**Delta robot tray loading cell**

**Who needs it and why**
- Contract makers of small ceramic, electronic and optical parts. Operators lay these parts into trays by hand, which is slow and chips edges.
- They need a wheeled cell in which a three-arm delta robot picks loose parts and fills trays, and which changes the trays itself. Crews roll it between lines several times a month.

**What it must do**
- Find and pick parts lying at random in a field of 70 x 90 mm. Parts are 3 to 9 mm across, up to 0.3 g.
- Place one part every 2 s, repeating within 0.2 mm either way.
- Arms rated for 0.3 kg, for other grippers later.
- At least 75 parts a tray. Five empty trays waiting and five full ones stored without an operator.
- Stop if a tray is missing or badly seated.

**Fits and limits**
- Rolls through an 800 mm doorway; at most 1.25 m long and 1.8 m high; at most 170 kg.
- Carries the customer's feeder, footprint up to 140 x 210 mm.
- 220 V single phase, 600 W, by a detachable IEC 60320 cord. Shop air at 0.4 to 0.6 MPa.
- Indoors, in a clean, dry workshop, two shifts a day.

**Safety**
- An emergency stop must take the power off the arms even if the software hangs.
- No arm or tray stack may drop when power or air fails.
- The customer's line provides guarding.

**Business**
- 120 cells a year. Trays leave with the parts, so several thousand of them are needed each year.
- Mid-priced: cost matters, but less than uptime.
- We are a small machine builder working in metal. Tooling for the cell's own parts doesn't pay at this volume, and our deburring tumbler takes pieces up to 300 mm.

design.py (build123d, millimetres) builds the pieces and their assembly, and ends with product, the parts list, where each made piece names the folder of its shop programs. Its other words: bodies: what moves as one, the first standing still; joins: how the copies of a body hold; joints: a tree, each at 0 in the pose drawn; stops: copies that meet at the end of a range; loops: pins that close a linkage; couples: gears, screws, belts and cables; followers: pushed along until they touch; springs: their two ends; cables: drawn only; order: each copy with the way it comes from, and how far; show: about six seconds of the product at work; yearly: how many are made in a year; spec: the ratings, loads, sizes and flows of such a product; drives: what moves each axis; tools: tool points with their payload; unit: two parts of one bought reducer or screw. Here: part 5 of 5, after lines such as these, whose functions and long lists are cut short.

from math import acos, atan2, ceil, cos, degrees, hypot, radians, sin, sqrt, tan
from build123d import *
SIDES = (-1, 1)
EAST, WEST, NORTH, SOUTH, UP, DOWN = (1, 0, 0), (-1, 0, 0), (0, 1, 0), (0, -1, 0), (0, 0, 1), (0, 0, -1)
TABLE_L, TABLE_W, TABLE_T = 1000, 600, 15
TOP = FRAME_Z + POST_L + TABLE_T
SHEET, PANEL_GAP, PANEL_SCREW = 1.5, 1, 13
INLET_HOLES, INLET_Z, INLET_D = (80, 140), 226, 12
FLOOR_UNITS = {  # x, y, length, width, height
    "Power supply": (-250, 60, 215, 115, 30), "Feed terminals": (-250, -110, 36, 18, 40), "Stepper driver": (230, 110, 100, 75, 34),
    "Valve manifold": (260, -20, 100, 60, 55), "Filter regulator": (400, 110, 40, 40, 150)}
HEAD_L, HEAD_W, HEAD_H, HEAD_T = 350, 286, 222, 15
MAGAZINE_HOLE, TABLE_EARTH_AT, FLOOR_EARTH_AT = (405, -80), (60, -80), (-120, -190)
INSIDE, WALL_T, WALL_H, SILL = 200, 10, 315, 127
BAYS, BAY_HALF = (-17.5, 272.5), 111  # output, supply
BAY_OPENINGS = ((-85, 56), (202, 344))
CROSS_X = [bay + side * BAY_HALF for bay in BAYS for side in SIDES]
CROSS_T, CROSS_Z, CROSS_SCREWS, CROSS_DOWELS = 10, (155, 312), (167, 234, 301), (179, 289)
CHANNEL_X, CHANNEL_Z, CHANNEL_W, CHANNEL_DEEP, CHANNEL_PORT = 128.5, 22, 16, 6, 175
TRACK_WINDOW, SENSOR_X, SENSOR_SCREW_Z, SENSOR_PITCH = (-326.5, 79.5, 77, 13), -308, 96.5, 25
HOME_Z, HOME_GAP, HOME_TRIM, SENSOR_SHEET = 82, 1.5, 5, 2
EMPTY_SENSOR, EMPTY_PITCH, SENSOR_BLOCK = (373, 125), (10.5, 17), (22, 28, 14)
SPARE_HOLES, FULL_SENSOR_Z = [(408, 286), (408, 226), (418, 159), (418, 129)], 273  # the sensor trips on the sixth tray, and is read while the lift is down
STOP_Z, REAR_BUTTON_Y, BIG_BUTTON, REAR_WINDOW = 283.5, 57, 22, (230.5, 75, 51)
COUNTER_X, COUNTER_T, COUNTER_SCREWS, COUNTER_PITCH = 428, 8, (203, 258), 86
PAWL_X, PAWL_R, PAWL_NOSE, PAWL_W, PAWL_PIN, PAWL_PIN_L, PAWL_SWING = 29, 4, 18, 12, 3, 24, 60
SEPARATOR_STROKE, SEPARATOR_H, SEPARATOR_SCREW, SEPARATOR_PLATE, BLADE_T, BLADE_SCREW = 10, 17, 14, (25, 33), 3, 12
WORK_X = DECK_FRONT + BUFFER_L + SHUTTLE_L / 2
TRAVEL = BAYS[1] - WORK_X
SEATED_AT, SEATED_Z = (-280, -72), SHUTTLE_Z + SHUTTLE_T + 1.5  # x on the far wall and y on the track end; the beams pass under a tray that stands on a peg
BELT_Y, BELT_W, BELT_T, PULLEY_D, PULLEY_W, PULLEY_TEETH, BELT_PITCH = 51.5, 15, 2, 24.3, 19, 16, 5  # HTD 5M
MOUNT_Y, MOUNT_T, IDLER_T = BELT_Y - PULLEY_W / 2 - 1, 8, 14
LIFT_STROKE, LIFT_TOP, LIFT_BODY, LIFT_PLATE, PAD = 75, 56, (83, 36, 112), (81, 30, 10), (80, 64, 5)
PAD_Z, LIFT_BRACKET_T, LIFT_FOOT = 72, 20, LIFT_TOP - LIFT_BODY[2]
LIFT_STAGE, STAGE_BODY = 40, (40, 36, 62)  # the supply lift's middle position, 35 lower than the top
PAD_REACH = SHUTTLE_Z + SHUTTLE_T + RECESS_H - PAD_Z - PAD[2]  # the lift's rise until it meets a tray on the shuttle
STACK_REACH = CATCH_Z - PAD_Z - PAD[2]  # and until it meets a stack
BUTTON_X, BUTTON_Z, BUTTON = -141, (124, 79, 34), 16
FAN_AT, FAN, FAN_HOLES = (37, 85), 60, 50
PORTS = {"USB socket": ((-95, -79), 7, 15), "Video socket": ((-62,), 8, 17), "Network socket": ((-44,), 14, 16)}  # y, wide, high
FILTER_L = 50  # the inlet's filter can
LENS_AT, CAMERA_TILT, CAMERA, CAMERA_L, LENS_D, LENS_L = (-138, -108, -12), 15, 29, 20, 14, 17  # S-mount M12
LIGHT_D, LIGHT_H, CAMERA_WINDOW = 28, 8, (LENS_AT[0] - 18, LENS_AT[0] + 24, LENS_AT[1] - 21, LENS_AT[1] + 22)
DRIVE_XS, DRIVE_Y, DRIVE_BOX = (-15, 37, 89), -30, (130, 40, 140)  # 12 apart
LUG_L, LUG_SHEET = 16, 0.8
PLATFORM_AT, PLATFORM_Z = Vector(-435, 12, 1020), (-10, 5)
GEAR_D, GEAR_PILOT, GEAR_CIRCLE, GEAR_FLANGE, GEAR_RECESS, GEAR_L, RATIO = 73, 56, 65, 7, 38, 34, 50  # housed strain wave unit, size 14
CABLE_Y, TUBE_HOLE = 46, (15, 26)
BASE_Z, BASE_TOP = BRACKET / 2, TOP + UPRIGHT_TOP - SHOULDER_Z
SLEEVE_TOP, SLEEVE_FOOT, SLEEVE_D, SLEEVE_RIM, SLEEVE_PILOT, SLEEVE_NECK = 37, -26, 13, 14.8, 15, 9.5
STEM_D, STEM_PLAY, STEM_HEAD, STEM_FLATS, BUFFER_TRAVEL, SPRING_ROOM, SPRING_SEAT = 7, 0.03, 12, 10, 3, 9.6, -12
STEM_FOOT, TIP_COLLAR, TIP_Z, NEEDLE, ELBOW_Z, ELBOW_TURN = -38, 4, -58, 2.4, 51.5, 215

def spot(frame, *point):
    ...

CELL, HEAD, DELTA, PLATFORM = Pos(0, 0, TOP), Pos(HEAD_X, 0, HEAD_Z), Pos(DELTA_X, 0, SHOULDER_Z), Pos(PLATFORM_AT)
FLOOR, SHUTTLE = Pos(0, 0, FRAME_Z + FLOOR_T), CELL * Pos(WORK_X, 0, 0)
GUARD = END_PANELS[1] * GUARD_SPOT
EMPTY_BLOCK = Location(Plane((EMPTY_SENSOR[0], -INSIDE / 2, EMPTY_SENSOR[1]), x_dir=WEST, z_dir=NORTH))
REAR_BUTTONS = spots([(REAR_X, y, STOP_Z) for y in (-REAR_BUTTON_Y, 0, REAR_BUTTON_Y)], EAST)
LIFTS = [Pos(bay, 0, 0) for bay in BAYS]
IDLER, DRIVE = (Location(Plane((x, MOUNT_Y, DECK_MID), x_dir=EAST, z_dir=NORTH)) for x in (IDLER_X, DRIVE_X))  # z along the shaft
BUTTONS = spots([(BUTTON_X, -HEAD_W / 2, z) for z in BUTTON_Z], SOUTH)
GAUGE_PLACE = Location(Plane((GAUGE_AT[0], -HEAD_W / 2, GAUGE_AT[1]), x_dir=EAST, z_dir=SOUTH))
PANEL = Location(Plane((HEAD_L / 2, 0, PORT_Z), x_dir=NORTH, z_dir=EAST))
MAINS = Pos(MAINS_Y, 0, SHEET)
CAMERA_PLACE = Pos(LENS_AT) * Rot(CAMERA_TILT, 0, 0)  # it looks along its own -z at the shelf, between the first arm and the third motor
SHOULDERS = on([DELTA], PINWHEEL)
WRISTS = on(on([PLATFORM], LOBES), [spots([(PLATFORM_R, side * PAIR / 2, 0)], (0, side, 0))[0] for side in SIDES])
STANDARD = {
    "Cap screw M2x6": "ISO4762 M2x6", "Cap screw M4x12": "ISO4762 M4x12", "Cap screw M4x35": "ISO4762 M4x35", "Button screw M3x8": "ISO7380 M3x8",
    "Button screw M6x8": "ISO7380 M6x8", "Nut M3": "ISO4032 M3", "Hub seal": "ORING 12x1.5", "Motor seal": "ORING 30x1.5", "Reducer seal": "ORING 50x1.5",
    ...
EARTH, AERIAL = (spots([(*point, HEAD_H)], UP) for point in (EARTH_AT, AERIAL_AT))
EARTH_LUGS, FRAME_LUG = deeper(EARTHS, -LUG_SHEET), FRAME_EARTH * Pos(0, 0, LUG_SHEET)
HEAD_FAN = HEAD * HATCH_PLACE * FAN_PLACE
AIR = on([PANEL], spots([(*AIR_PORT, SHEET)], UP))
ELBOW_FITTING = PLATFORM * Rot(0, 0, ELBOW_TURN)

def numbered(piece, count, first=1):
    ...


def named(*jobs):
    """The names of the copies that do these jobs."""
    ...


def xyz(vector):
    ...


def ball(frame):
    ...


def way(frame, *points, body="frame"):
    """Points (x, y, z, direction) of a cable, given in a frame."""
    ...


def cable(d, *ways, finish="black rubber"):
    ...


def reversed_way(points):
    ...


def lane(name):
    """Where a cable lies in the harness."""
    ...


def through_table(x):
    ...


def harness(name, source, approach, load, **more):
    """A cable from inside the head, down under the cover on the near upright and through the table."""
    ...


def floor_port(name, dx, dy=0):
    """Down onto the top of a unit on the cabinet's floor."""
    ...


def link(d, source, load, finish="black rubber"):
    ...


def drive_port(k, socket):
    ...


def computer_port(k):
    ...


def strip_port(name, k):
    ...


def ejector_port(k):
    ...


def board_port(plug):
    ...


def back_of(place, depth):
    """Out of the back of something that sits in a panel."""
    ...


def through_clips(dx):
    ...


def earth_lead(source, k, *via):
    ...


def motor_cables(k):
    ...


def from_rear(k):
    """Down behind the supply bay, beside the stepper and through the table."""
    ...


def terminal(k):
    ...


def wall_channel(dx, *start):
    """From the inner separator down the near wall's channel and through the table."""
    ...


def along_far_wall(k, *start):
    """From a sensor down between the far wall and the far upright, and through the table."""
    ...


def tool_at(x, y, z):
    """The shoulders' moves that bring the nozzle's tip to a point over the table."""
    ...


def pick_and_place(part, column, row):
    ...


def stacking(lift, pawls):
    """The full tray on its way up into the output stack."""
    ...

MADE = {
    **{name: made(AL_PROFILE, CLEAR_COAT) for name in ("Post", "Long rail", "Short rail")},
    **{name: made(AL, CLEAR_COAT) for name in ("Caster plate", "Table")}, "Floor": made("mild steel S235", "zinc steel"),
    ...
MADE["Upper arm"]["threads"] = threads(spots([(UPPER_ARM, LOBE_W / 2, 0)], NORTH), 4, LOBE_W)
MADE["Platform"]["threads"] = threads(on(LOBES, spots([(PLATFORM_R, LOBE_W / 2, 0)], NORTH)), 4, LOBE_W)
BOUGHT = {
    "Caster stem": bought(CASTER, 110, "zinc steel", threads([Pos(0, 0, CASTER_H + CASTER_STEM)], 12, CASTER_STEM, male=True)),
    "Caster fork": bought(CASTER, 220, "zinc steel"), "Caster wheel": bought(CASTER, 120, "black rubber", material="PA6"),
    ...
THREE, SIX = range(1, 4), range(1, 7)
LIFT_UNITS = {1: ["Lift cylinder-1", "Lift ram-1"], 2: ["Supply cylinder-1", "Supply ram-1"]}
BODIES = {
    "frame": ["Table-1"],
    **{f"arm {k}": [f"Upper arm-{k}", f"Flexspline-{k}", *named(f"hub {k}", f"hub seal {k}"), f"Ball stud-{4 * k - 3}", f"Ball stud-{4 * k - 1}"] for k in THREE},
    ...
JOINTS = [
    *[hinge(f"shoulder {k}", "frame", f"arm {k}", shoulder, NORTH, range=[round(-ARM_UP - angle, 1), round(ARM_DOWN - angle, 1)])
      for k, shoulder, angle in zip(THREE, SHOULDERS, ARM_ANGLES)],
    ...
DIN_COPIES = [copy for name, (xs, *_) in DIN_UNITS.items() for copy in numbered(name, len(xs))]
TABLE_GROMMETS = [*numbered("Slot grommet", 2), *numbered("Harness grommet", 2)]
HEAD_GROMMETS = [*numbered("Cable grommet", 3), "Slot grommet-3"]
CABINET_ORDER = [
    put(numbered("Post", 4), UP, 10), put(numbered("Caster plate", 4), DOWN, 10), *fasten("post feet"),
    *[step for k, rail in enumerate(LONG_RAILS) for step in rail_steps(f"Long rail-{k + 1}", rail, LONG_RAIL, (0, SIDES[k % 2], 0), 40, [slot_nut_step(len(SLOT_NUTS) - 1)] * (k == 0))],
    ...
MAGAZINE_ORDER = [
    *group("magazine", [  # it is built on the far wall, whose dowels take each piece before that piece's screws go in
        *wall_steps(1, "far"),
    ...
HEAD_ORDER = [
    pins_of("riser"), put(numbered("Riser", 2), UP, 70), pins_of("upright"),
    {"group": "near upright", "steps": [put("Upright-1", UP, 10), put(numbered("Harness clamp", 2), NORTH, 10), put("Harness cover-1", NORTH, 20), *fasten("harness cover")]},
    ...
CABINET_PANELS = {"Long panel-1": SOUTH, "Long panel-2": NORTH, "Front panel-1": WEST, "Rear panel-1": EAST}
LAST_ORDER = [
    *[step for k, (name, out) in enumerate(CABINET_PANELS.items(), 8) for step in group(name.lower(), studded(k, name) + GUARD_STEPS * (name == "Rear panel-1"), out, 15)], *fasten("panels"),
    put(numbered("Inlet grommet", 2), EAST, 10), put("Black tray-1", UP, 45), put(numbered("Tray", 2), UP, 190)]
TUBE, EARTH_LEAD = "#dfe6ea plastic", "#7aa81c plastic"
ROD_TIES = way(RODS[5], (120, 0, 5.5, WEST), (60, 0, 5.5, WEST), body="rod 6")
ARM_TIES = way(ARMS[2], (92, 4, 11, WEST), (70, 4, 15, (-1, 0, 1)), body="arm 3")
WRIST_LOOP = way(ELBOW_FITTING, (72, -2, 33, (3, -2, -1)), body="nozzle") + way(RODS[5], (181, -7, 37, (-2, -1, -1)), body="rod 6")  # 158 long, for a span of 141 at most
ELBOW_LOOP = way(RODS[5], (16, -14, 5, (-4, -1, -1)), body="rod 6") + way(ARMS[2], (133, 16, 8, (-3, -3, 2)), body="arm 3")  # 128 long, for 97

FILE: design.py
SHOULDER_LOOP = way(SHOULDERS[2], (58, 54, 52, NORTH), (35, 81, 42, (-6, 0, -1)), (13, 50, 46, (0, -2, 1)))  # 192 long, for 145 and the way round the bracket
POWER_CABLES = [
    *[lead for k in range(3) for lead in motor_cables(k)],
    cable(5, back_of(HEAD * PANEL * MAINS, FILTER_L), way(HEAD, (105, 41, 88, UP), (105, 60, 107, NORTH), (106, 80, 87, DOWN)), strip_port("Mains", 0)),
    harness("mains", strip_port("Mains", 8), [(127, 37, 108, SOUTH), (127, -95, 104, (0, -2, -1))], floor_port("Feed terminals", -12)),
    link(7, floor_port("Feed terminals", 12), floor_port("Breaker", 0, -32)),
    link(6, floor_port("Breaker", -8, 32), floor_port("Power supply", -85)),
    link(6, floor_port("Breaker", 8, 32), floor_port("Contactor", -12, -26)),
    link(6, floor_port("Contactor", -12, 26), floor_port("Contactor", 38, -26)),
    harness("drives", strip_port("Mains", 4), [(118, 43, 97, SOUTH), (123, -84, 92, SOUTH)], floor_port("Contactor", 38, 26)),
    *[cable(5, reversed_way(strip_port("Mains", 1 + 2 * k)), way(HEAD, *over), drive_port(k, "mains")) for k, over in enumerate((
        [(96, 65, 160, (-1, -1, 0)), (15, -38, 191, WEST)], [(110, 37, 180, (0, -1, 2)), (76, -10, 191, (-1, -1, 0))], [(113, 33, 190, (0, -2, 1)), (97, -27, 187, SOUTH)]))],
    harness("supply", strip_port("Supply", 10), [(140, 56, 129, SOUTH), (132, 34, 126, (-1, -2, -1)), (114, -25, 108, SOUTH), (114, -77, 94, SOUTH)], floor_port("Power supply", 90)),
    cable(4, reversed_way(strip_port("Supply", 0)), way(HEAD, (93, 92, 83, (-3, -1, 0)), (77, 89, 67, DOWN)), board_port("power")),
    cable(4, reversed_way(strip_port("Supply", 1)), way(HEAD, (66, 100, 112, WEST), (-42, 55, 148, WEST)), computer_port(1)),
    *[cable(4, reversed_way(strip_port("Supply", 2 + 2 * k)), way(HEAD, (92 + 5 * k, 75, 172 + 5 * k, (-1, -1, 1)), (DRIVE_XS[k] + 12, -8, 182, (-1, -2, 0))), drive_port(k, "supply")) for k in range(3)],
    harness("safety", drive_port(2, "safety in"), [(110, -74, 187, (1, -1, 0)), (140, -90, 152, (1, 0, -3)), (139, -106, 112, DOWN)], floor_port("Safety relay", 5, -44)),
    *[cable(5, reversed_way(drive_port(k + 1, "safety out")[1:]), way(HEAD, (DRIVE_XS[k] + 30, DRIVE_Y - 4, 178, (-1, -1, 0))), drive_port(k, "safety in")[1:]) for k in range(2)],
    link(5, floor_port("Power supply", 75, 20), floor_port("Contactor", 2, -26)),
    link(5, floor_port("Contactor", 2, 26), floor_port("Contactor", 52, -26)),
    link(5, floor_port("Contactor", 52, 26), floor_port("Stepper driver", -35)),
    link(5, floor_port("Power supply", 75, -20), floor_port("Safety relay", -5, 44)),
    *[link(4, floor_port("Safety relay", -5, 36 - 8 * k), floor_port("Contactor", 15 + 50 * k, 26)) for k in range(2)],
    cable(5, way(CELL * DRIVE, (0, 21, -MOUNT_T - 65, NORTH)), way(CELL, (*MAGAZINE_HOLE, 0, DOWN), (*MAGAZINE_HOLE, -40, DOWN)), floor_port("Stepper driver", 35))]
EARTH_LEADS = [
    earth_lead(strip_port("Mains", 11), 2, way(HEAD, (149, 81, 76, EAST), (162, 73, 51, DOWN), (161, 60, 14, DOWN), (160, 70, 3.6, NORTH))),
    earth_lead(strip_port("Mains", 2), 3, way(HEAD, (116, 64, 76, SOUTH), (118, 51, 54, DOWN))),
    earth_lead(strip_port("Mains", 7), 4, way(HEAD, (125, 90, 170, UP), (60, 84, 205, WEST))),
    earth_lead(strip_port("Mains", 10), 5, way(HEAD, (154, 51, 88, SOUTH), (164, 21, 76, SOUTH))),
    earth_lead(strip_port("Mains", 9), 6, way(HEAD, (132, 86, 160, UP), (146, 110, 195, NORTH), (128, 122, 205, WEST), (95, 122, 150, DOWN), (104, 132, 95, EAST))),
    link(2.5, floor_port("Feed terminals", 0), terminal(0), finish=EARTH_LEAD),
    earth_lead(terminal(2), 0, way(FLOOR, (-20, -190, 60, WEST))),
    earth_lead(terminal(1), 1, way(CELL, (10, -80, -70, UP))),
    *[earth_lead(terminal(pole), k, way(FLOOR, *slack)) for k, pole, slack in (
        (7, 4, [(140, -215, 170, SOUTH), (90, -255, 40, WEST)]), (8, 3, [(60, 60, 170, NORTH), (-90, 250, 40, EAST)]),
        (9, 6, [(-120, -215, 150, WEST), (-440, -110, 40, NORTH)]), (10, 8, [(300, -150, 170, EAST), (450, 60, 40, NORTH)]))],
    cable(2.5, reversed_way(terminal(10)), way(FLOOR, (60, -235, 70, WEST)), way(FRAME_LUG, (LUG_L, 0, 2, WEST)), finish=EARTH_LEAD)]

HEAD_CABLES = [
    cable(4, reversed_way(computer_port(0)), way(HEAD, (-70, 86, 110, (2, 0, -1))), board_port("bus")),
    cable(5, reversed_way(computer_port(7)), way(HEAD, (-60, -5, 185, EAST)), drive_port(0, "bus in")),
    *[link(5, drive_port(k, "bus out"), drive_port(k + 1, "bus in")) for k in range(2)],
    harness("bus", drive_port(2, "bus out"), [(135, 20, 192, (2, -1, 0)), (160, -74, 130, (0, -2, -1)), (158, -110, 90, DOWN)], floor_port("Stepper driver", -20)),
    cable(4, way(HEAD * CAMERA_PLACE, (-6, CAMERA / 2, LENS_L + CAMERA_L / 2, NORTH)), way(HEAD, (-147, -79, 45, UP), (-146, -70, 125, UP), (-132, -56, 150, (1, 1, 0))), computer_port(8)),
    *[cable(3.5, back_of(HEAD * PANEL * Pos(y, 0, 0), 20), way(HEAD, (137, y, 100, UP), (137, y, 175, UP), (90, y / 2 + 45, 210, WEST), (-60, 30 - 6 * k, 200, WEST)), computer_port(2 + k))
      for k, y in enumerate(y for ys, *_ in PORTS.values() for y in ys)],
    cable(3, back_of(HEAD * AERIAL[0], 10), way(HEAD, (110, 10, 198, (-1, 1, 0)), (-60, 40, 205, WEST)), computer_port(6)),
    *[cable(3, back_of(HEAD * button, 26), way(HEAD, (-110, -95, z, EAST), (-78, -60, z, NORTH), (-68 + 4 * k, 30, 80, NORTH), (-40, 96, 70 + 5 * k, EAST)), board_port(plug))
      for k, (button, z, plug) in enumerate(zip(BUTTONS, BUTTON_Z, ("yellow", "green", "red")))],
    cable(3, back_of(HEAD * GAUGE_PLACE * Pos(0, -8, 0), 24), through_clips(-2), way(HEAD, (-50, 45, 130, DOWN)), board_port("vacuum")),
    cable(2.5, way(HEAD_FAN, (-FAN / 2, 0, -SHEET - 7, WEST)), way(HEAD, (95, 122, 130, UP), (80, 80, 150, SOUTH)), board_port("fan")),
    cable(2.5, way(HEAD * CAMERA_PLACE * Rot(0, 0, -30), (0, LIGHT_D / 2, LIGHT_H / 2, NORTH)),
          way(HEAD, (-126, -90, 6, (1, 1, 3)), (-100, -87, 18, EAST), (-72, -60, 18, NORTH), (-66, 20, 40, NORTH), (-30, 62, 62, EAST), (40, 62, 62, EAST)), board_port("light")),
    cable(3, reversed_way(ejector_port(3)), way(HEAD, (118, 18, 123, NORTH), (92, 52, 102, (-1, 1, -1))), board_port("ejector"))]
CELL_CABLES = [
    harness("outputs", board_port("outputs"), [(110, 114, 145, EAST), (148, 85, 152, SOUTH), (145, 20, 152, SOUTH), (145, -85, 130, SOUTH)], terminal(5)),
    harness("inputs", board_port("inputs"), [(90, 48, 156, EAST), (152, 0, 140, SOUTH), (152, -85, 120, SOUTH)], terminal(7)),
    link(5, terminal(23), floor_port("Valve manifold", -42)), link(3, floor_port("Filter regulator", 0, 12), terminal(21)),
    link(3, floor_port("Safety relay", 5, 44), floor_port("Filter regulator", 0, -12)), link(3, floor_port("Safety relay", 5, 30), terminal(9)),
    *[cable(3, way(CELL * lift, (-30, -LIFT_BODY[1] / 2, -35, SOUTH), (-30, -50, -90, DOWN)), terminal(pole)) for lift, pole in zip(LIFTS, (11, 13))],
    cable(3, back_of(CELL * REAR_BUTTONS[0], 26), way(CELL, (398, -57, 250, DOWN)), from_rear(1), terminal(16)),
    cable(4, back_of(CELL * REAR_BUTTONS[1], 40), way(CELL, (397, -20, 250, DOWN), (400, -45, 170, DOWN)), from_rear(2), terminal(25)),
    cable(4, back_of(GUARD, 14), terminal(24)), link(4, terminal(14), floor_port("Safety relay", 0, -36)),
    cable(3, back_of(CELL * REAR_BUTTONS[2], 26), way(CELL, (405, 40, 250, DOWN), (405, -40, 185, (0, -1, -1))), from_rear(3), floor_port("Safety relay", 0, -28)),
    cable(3, way(CELL, (COUNTER_X + COUNTER_T / 2, 0, REAR_WINDOW[0], WEST), (COUNTER_X - COUNTER_T, 0, REAR_WINDOW[0], WEST), (412, -45, 180, DOWN)), from_rear(5), terminal(18)),
    cable(2.5, way(CELL * EMPTY_BLOCK, (-9, 0, SENSOR_BLOCK[2] + 3, WEST)), way(CELL, (394, -68, 120, NORTH)), from_rear(0), terminal(20)),
    cable(2.5, wall_channel(3, (CROSS_X[2] - 14, -12, CROSS_Z[0], UP), (CHANNEL_X + 8, -40, CHANNEL_PORT + 4, SOUTH)), terminal(15)),
    cable(2.5, way(CELL, (CROSS_X[3] + 32, -12, CROSS_Z[0] - 8, EAST), (CROSS_X[3] + 40, -35, CROSS_Z[0] - 25, DOWN)), from_rear(6), terminal(22)),
    cable(2, way(CELL, (BAY_OPENINGS[0][0] + 1.5, -INSIDE / 2, FULL_SENSOR_Z - 8, NORTH), (-95, -98.5, FULL_SENSOR_Z - 26, DOWN), (-95, -98.5, 195, DOWN), (-120, -98.5, 146, WEST), (-142, -98.5, 146, WEST), (-149, -116, 120, DOWN)),
          through_table(lane("bus") + 3.75), terminal(12)),
    cable(2, along_far_wall(0, (SENSOR_X, 126, HOME_Z - 9, DOWN), (SENSOR_X + 40, 122, 40, EAST)), floor_port("Stepper driver", 0, 20)),
    cable(2, along_far_wall(1, (SEATED_AT[0], 126.5, SEATED_Z - 9, DOWN), (SEATED_AT[0] + 25, 116, 32, (2, 0, -1))), terminal(17)),
    cable(2, along_far_wall(2, (-430, SEATED_AT[1], SEATED_Z - 12, DOWN), (-416, -30, 20, NORTH), (-416, 102, 20, NORTH), (-402, 116, 20, EAST)), terminal(19))]
AIR_TUBES = [
    harness("air", ejector_port(0), [(134, -90, 85, SOUTH)], floor_port("Filter regulator", -10), finish=TUBE),
    cable(4, back_of(HEAD * AIR[0], 10), way(HEAD, (148, 75, 77, UP), (145, 59, 93, SOUTH), (137, 16, 82, SOUTH)), ejector_port(4), finish=TUBE),
    cable(4, back_of(HEAD * GAUGE_PLACE * Pos(0, 6, 0), 24), through_clips(1.6), way(HEAD, (-50, 0, 213, EAST), (100, -45, 205, EAST)), ejector_port(1), finish=TUBE),
    cable(8, way(CELL, (TABLE_L / 2 - 1, INLET_HOLES[1], INLET_Z - TOP, WEST)), way(FLOOR, (FLOOR_UNITS["Filter regulator"][0] + 20, 120, 125, WEST)), finish=TUBE),
    link(6, floor_port("Filter regulator", 10), floor_port("Valve manifold", 42), finish=TUBE),
    *[cable(4, way(CELL * lift, (side * 12, -LIFT_BODY[1] / 2, -45, SOUTH), (side * 12, -50, -90, DOWN)), floor_port("Valve manifold", 18 * k - 27, side * 12), finish=TUBE)
      for k, lift in enumerate(LIFTS) for side in SIDES],
    cable(4, way(CELL * LIFTS[1], (0, -STAGE_BODY[1] / 2, LIFT_FOOT - STAGE_BODY[2] + 10, SOUTH), (0, -45, -150, DOWN)), floor_port("Valve manifold", 9, 12), finish=TUBE),
    cable(4, way(CELL * LIFTS[1], (30, -LIFT_BODY[1] / 2, -45, SOUTH), (30, -50, -90, DOWN)), floor_port("Valve manifold", 9, -12), finish=TUBE),  # it opens the second stage's holding valve
    cable(3, wall_channel(-1, (CROSS_X[2] - 24, 0, CROSS_Z[0], UP), (CHANNEL_X + 3, -25, CHANNEL_PORT + 4, SOUTH)), floor_port("Valve manifold", 27, 12), finish=TUBE),
    cable(3, way(CELL, (CROSS_X[3] + 24, 0, CROSS_Z[0], UP), (CROSS_X[3] + 24, -25, CROSS_Z[0] + 20, SOUTH)), from_rear(4), floor_port("Valve manifold", 27, 20), finish=TUBE),
    cable(4, way(ELBOW_FITTING, (19, 0, ELBOW_Z, EAST), body="nozzle"), WRIST_LOOP, ROD_TIES, ELBOW_LOOP, ARM_TIES, SHOULDER_LOOP,
          way(SHOULDERS[2], (*TUBE_HOLE, BASE_TOP - 2, UP), (*TUBE_HOLE, BASE_TOP + HEAD_T + 10, UP)),
          way(HEAD, (-160, 0, 130, UP), (-100, -35, 184, EAST), (20, -35, 202, EAST), (100, -35, 198, EAST)), ejector_port(2), finish=TUBE)]

HOME = tool_at(PLATFORM_AT.X, PLATFORM_AT.Y, PLATFORM_AT.Z + TIP_Z - TOP)

product = {
    "name": "Delta robot tray loading cell",
    "yearly": 120,
    "pieces": {
        **{name: {"folder": name.lower().replace(" ", "_"), **entry} for name, entry in MADE.items()},
        **BOUGHT,
        **{name: {"bought": norm, **({"finish": "blackened steel"} if "screw" in name else {})} for name, norm in STANDARD.items() if name not in BOUGHT}},
    "bodies": BODIES,
    "joins": [
        ["Button side-1", "Hood-1", "weld"], ["Fan side-1", "Hood-1", "weld"],  # TIG corner seams, ground flush
        ["Vacuum switch frame-1", "Button side-1", "snap"], ["Vacuum switch-1", "Vacuum switch frame-1", "press"],  # the switch clips into its frame
        ["Mains plug-1", "Mains inlet-1", "press"],  # held by its contacts, and pulled by hand
        ["Full sensor-1", "Near wall-1", "glue"], *[[name, "Upright-1", "glue"] for name in numbered("Harness clamp", 2)],
        *[[name, "Table-1", "snap"] for name in TABLE_GROMMETS],
        *[[name, "Top hat rail-1", "snap"] for name in DIN_COPIES],
        *[[name, "Head plate-1", "snap"] for name in HEAD_GROMMETS], *[[name, "Rear panel-1", "snap"] for name in numbered("Inlet grommet", 2)],
        *[[name, sheet, "press"] for sheet, *jobs in (
            ("Chassis-1", "standoffs", "chassis nuts"), ("Rear cover-1", "rear nuts"), ("Port panel-1", "inlet nuts", "stud 6"), ("Hood-1", "panel nuts"), ("Fan side-1", "window nuts"),
            ("Service cover-1", "stud 7"), *[(name, f"stud {k}") for k, name in enumerate(CABINET_PANELS, 8)]) for name in named(*jobs)],
        *[[name, ("Button side-1", "Fan side-1")[k % 2], "press"] for k, name in enumerate(named("cover nuts"))],
        # These dowels and pins are m6 in H7 (the diamond pins s6), driven into through holes with a medium retaining compound, so that a punch gets them out
        *[[name, f"{wall.title()} wall-1", "press"] for wall in ("near", "far") for name in named(f"{wall} dowels", f"{wall} diamonds")],
        *[[name, f"Pawl block-{k}", "press"] for k in (1, 2) for name in named(f"pawl pins {k}")],
        *[[name, f"Cross plate-{k}", "press"] for k in range(1, 5) for name in named(f"guide dowels {k}", f"guide diamonds {k}")],
        *[[name, f"Motor bracket-{k}", "press"] for k in THREE for name in named(f"gear dowel {k}")],
        # The diamond pins are driven with a setting sleeve, their lands square to the line to the round dowel; in a level joint, each sits in the lower piece.
        *[[name, f"Motor bracket-{k}", "press"] for k in THREE for name in named(f"bracket diamonds {k}")],
        *[[name, seat, "press"] for joint, seats in (("riser", ["Table-1"] * 2), ("upright", numbered("Riser", 2)), ("head", numbered("Upright", 2)))
          for name, seat in zip(named(f"{joint} diamonds"), seats)],
        *[[name, "Delta base-1", "press"] for name in named("base diamond")],  # its lands stand square to the line to the spigot
        # All six rods are bonded in one jig, whose two pins hold the eyes' bores apart and parallel, so that the rods match within 0.02.
        *[[f"Rod end-{k}", f"Rod-{(k + 1) // 2}", "glue"] for k in range(1, 13)]],
    "joints": JOINTS,
    "loops": [{"between": [f"rod {k}", "platform"], **ball(wrist)} for k, wrist in zip(SIX[1:], WRISTS[1:])],
    "stops": [
        {"joint": "nozzle buffer", "at": 0, "between": ["Elbow fitting-1", "Nozzle sleeve-1"]},
        {"joint": "nozzle buffer", "at": BUFFER_TRAVEL, "between": ["Nozzle stem-1", "Nozzle sleeve-1"]},
        {"joint": "shuttle", "at": 0, "between": ["Shuttle-1", "Buffer-1"]}, {"joint": "shuttle", "at": TRAVEL, "between": ["Shuttle-1", "Buffer-2"]},
        *[{"joint": f"pawl {k}", "at": at, "between": [f"Pawl-{k}", f"Pawl block-{(k + 1) // 2}"]} for k in range(1, 5) for at in (0, PAWL_SWING)]],
    "couples": [
        *[{"follows": f"servo {k}", "drive": f"shoulder {k}", "ratio": -RATIO, "between": [f"Wave generator-{k}", f"Flexspline-{k}"], "unit": True} for k in THREE],
        {"follows": "drive pulley", "drive": "shuttle", "ratio": 360 / (PULLEY_TEETH * BELT_PITCH), "between": ["Drive pulley-1", "Belt clamp-1"], "belt": "Belt-1"},
        {"follows": "idler", "drive": "drive pulley", "between": ["Idler pulley-1", "Drive pulley-1"], "belt": "Belt-1"}],
    "followers": [{"joint": "stack 1", "between": ["Tray-1", "Lift pad-1", "Black tray-1"], "toward": -1}, {"joint": "stack 2", "between": ["Tray-2", "Lift pad-2"], "toward": -1}],
    "springs": [{"copy": "Nozzle spring-1", "from": ["platform", xyz(spot(PLATFORM, 0, 0, SPRING_SEAT))], "to": ["nozzle", xyz(spot(PLATFORM, 0, 0, SLEEVE_FOOT - BUFFER_TRAVEL))]}],
    "drives": [
        # The shoulders' torques are the reducer's, to which the drives limit the motors.
        # The controller keeps the nozzle clear of the shelf and the track.
        *[{"joint": f"shoulder {k}", "by": [f"Servo-{k}", f"Servo rotor-{k}"], "rated": 5.4, "peak": 18, "speed": 600, "brake": True} for k in THREE],
        {"joint": "shuttle", "by": ["Stepper-1", "Stepper rotor-1"], "rated": 40, "peak": 55, "speed": 300},
        *[{"joint": f"lift {k}", "by": unit, "rated": 125, "peak": 185, "speed": 50} for k, unit in LIFT_UNITS.items()],
        *[{"joint": f"separator {k}", "by": [f"Separator cylinder-{k}", f"Separator ram-{k}"], "rated": 30, "peak": 50, "speed": 50} for k in (1, 2)]],
    "tools": [{"on": "Nozzle tip-1", "at": xyz(spot(PLATFORM, 0, 0, TIP_Z)), "payload_kg": 0.3}],  # the arms' rating, with a larger cup in place of the tip
    "cables": POWER_CABLES + EARTH_LEADS + HEAD_CABLES + CELL_CABLES + AIR_TUBES,
    "order": CABINET_ORDER + MAGAZINE_ORDER + HEAD_ORDER + LAST_ORDER,
    "show": [
        *pick_and_place((-505, -60), 2, 8), *pick_and_place((-470, -15), 7, 0), {"move": HOME, "seconds": 0.3},
        {"move": {"shuttle": BAYS[0] - WORK_X, "lift 2": LIFT_STROKE}, "seconds": 1.5},
        *[{"move": stacking(lift, pawls), "seconds": 0.2} for lift, pawls in ((PAD_REACH, 0), (36, 0), (38, 0), (49, 40), (54, 50), (LIFT_STROKE, 50), (LIFT_STROKE, 0), (STACK_REACH, 0))],
        {"move": {"lift 1": 0, "separator 1": SEPARATOR_STROKE, "separator 2": SEPARATOR_STROKE}, "seconds": 0.5}],
    "spec": {"grams": 150000, "volts": 220, "watts": 600,
             "flows": [{"of": "air", "bar": 1, "in": xyz(spot(ELBOW_FITTING, 17, 0, ELBOW_Z)), "out": xyz(spot(PLATFORM, 0, 0, TIP_Z + 1)), "bore": 1.5}]},
}
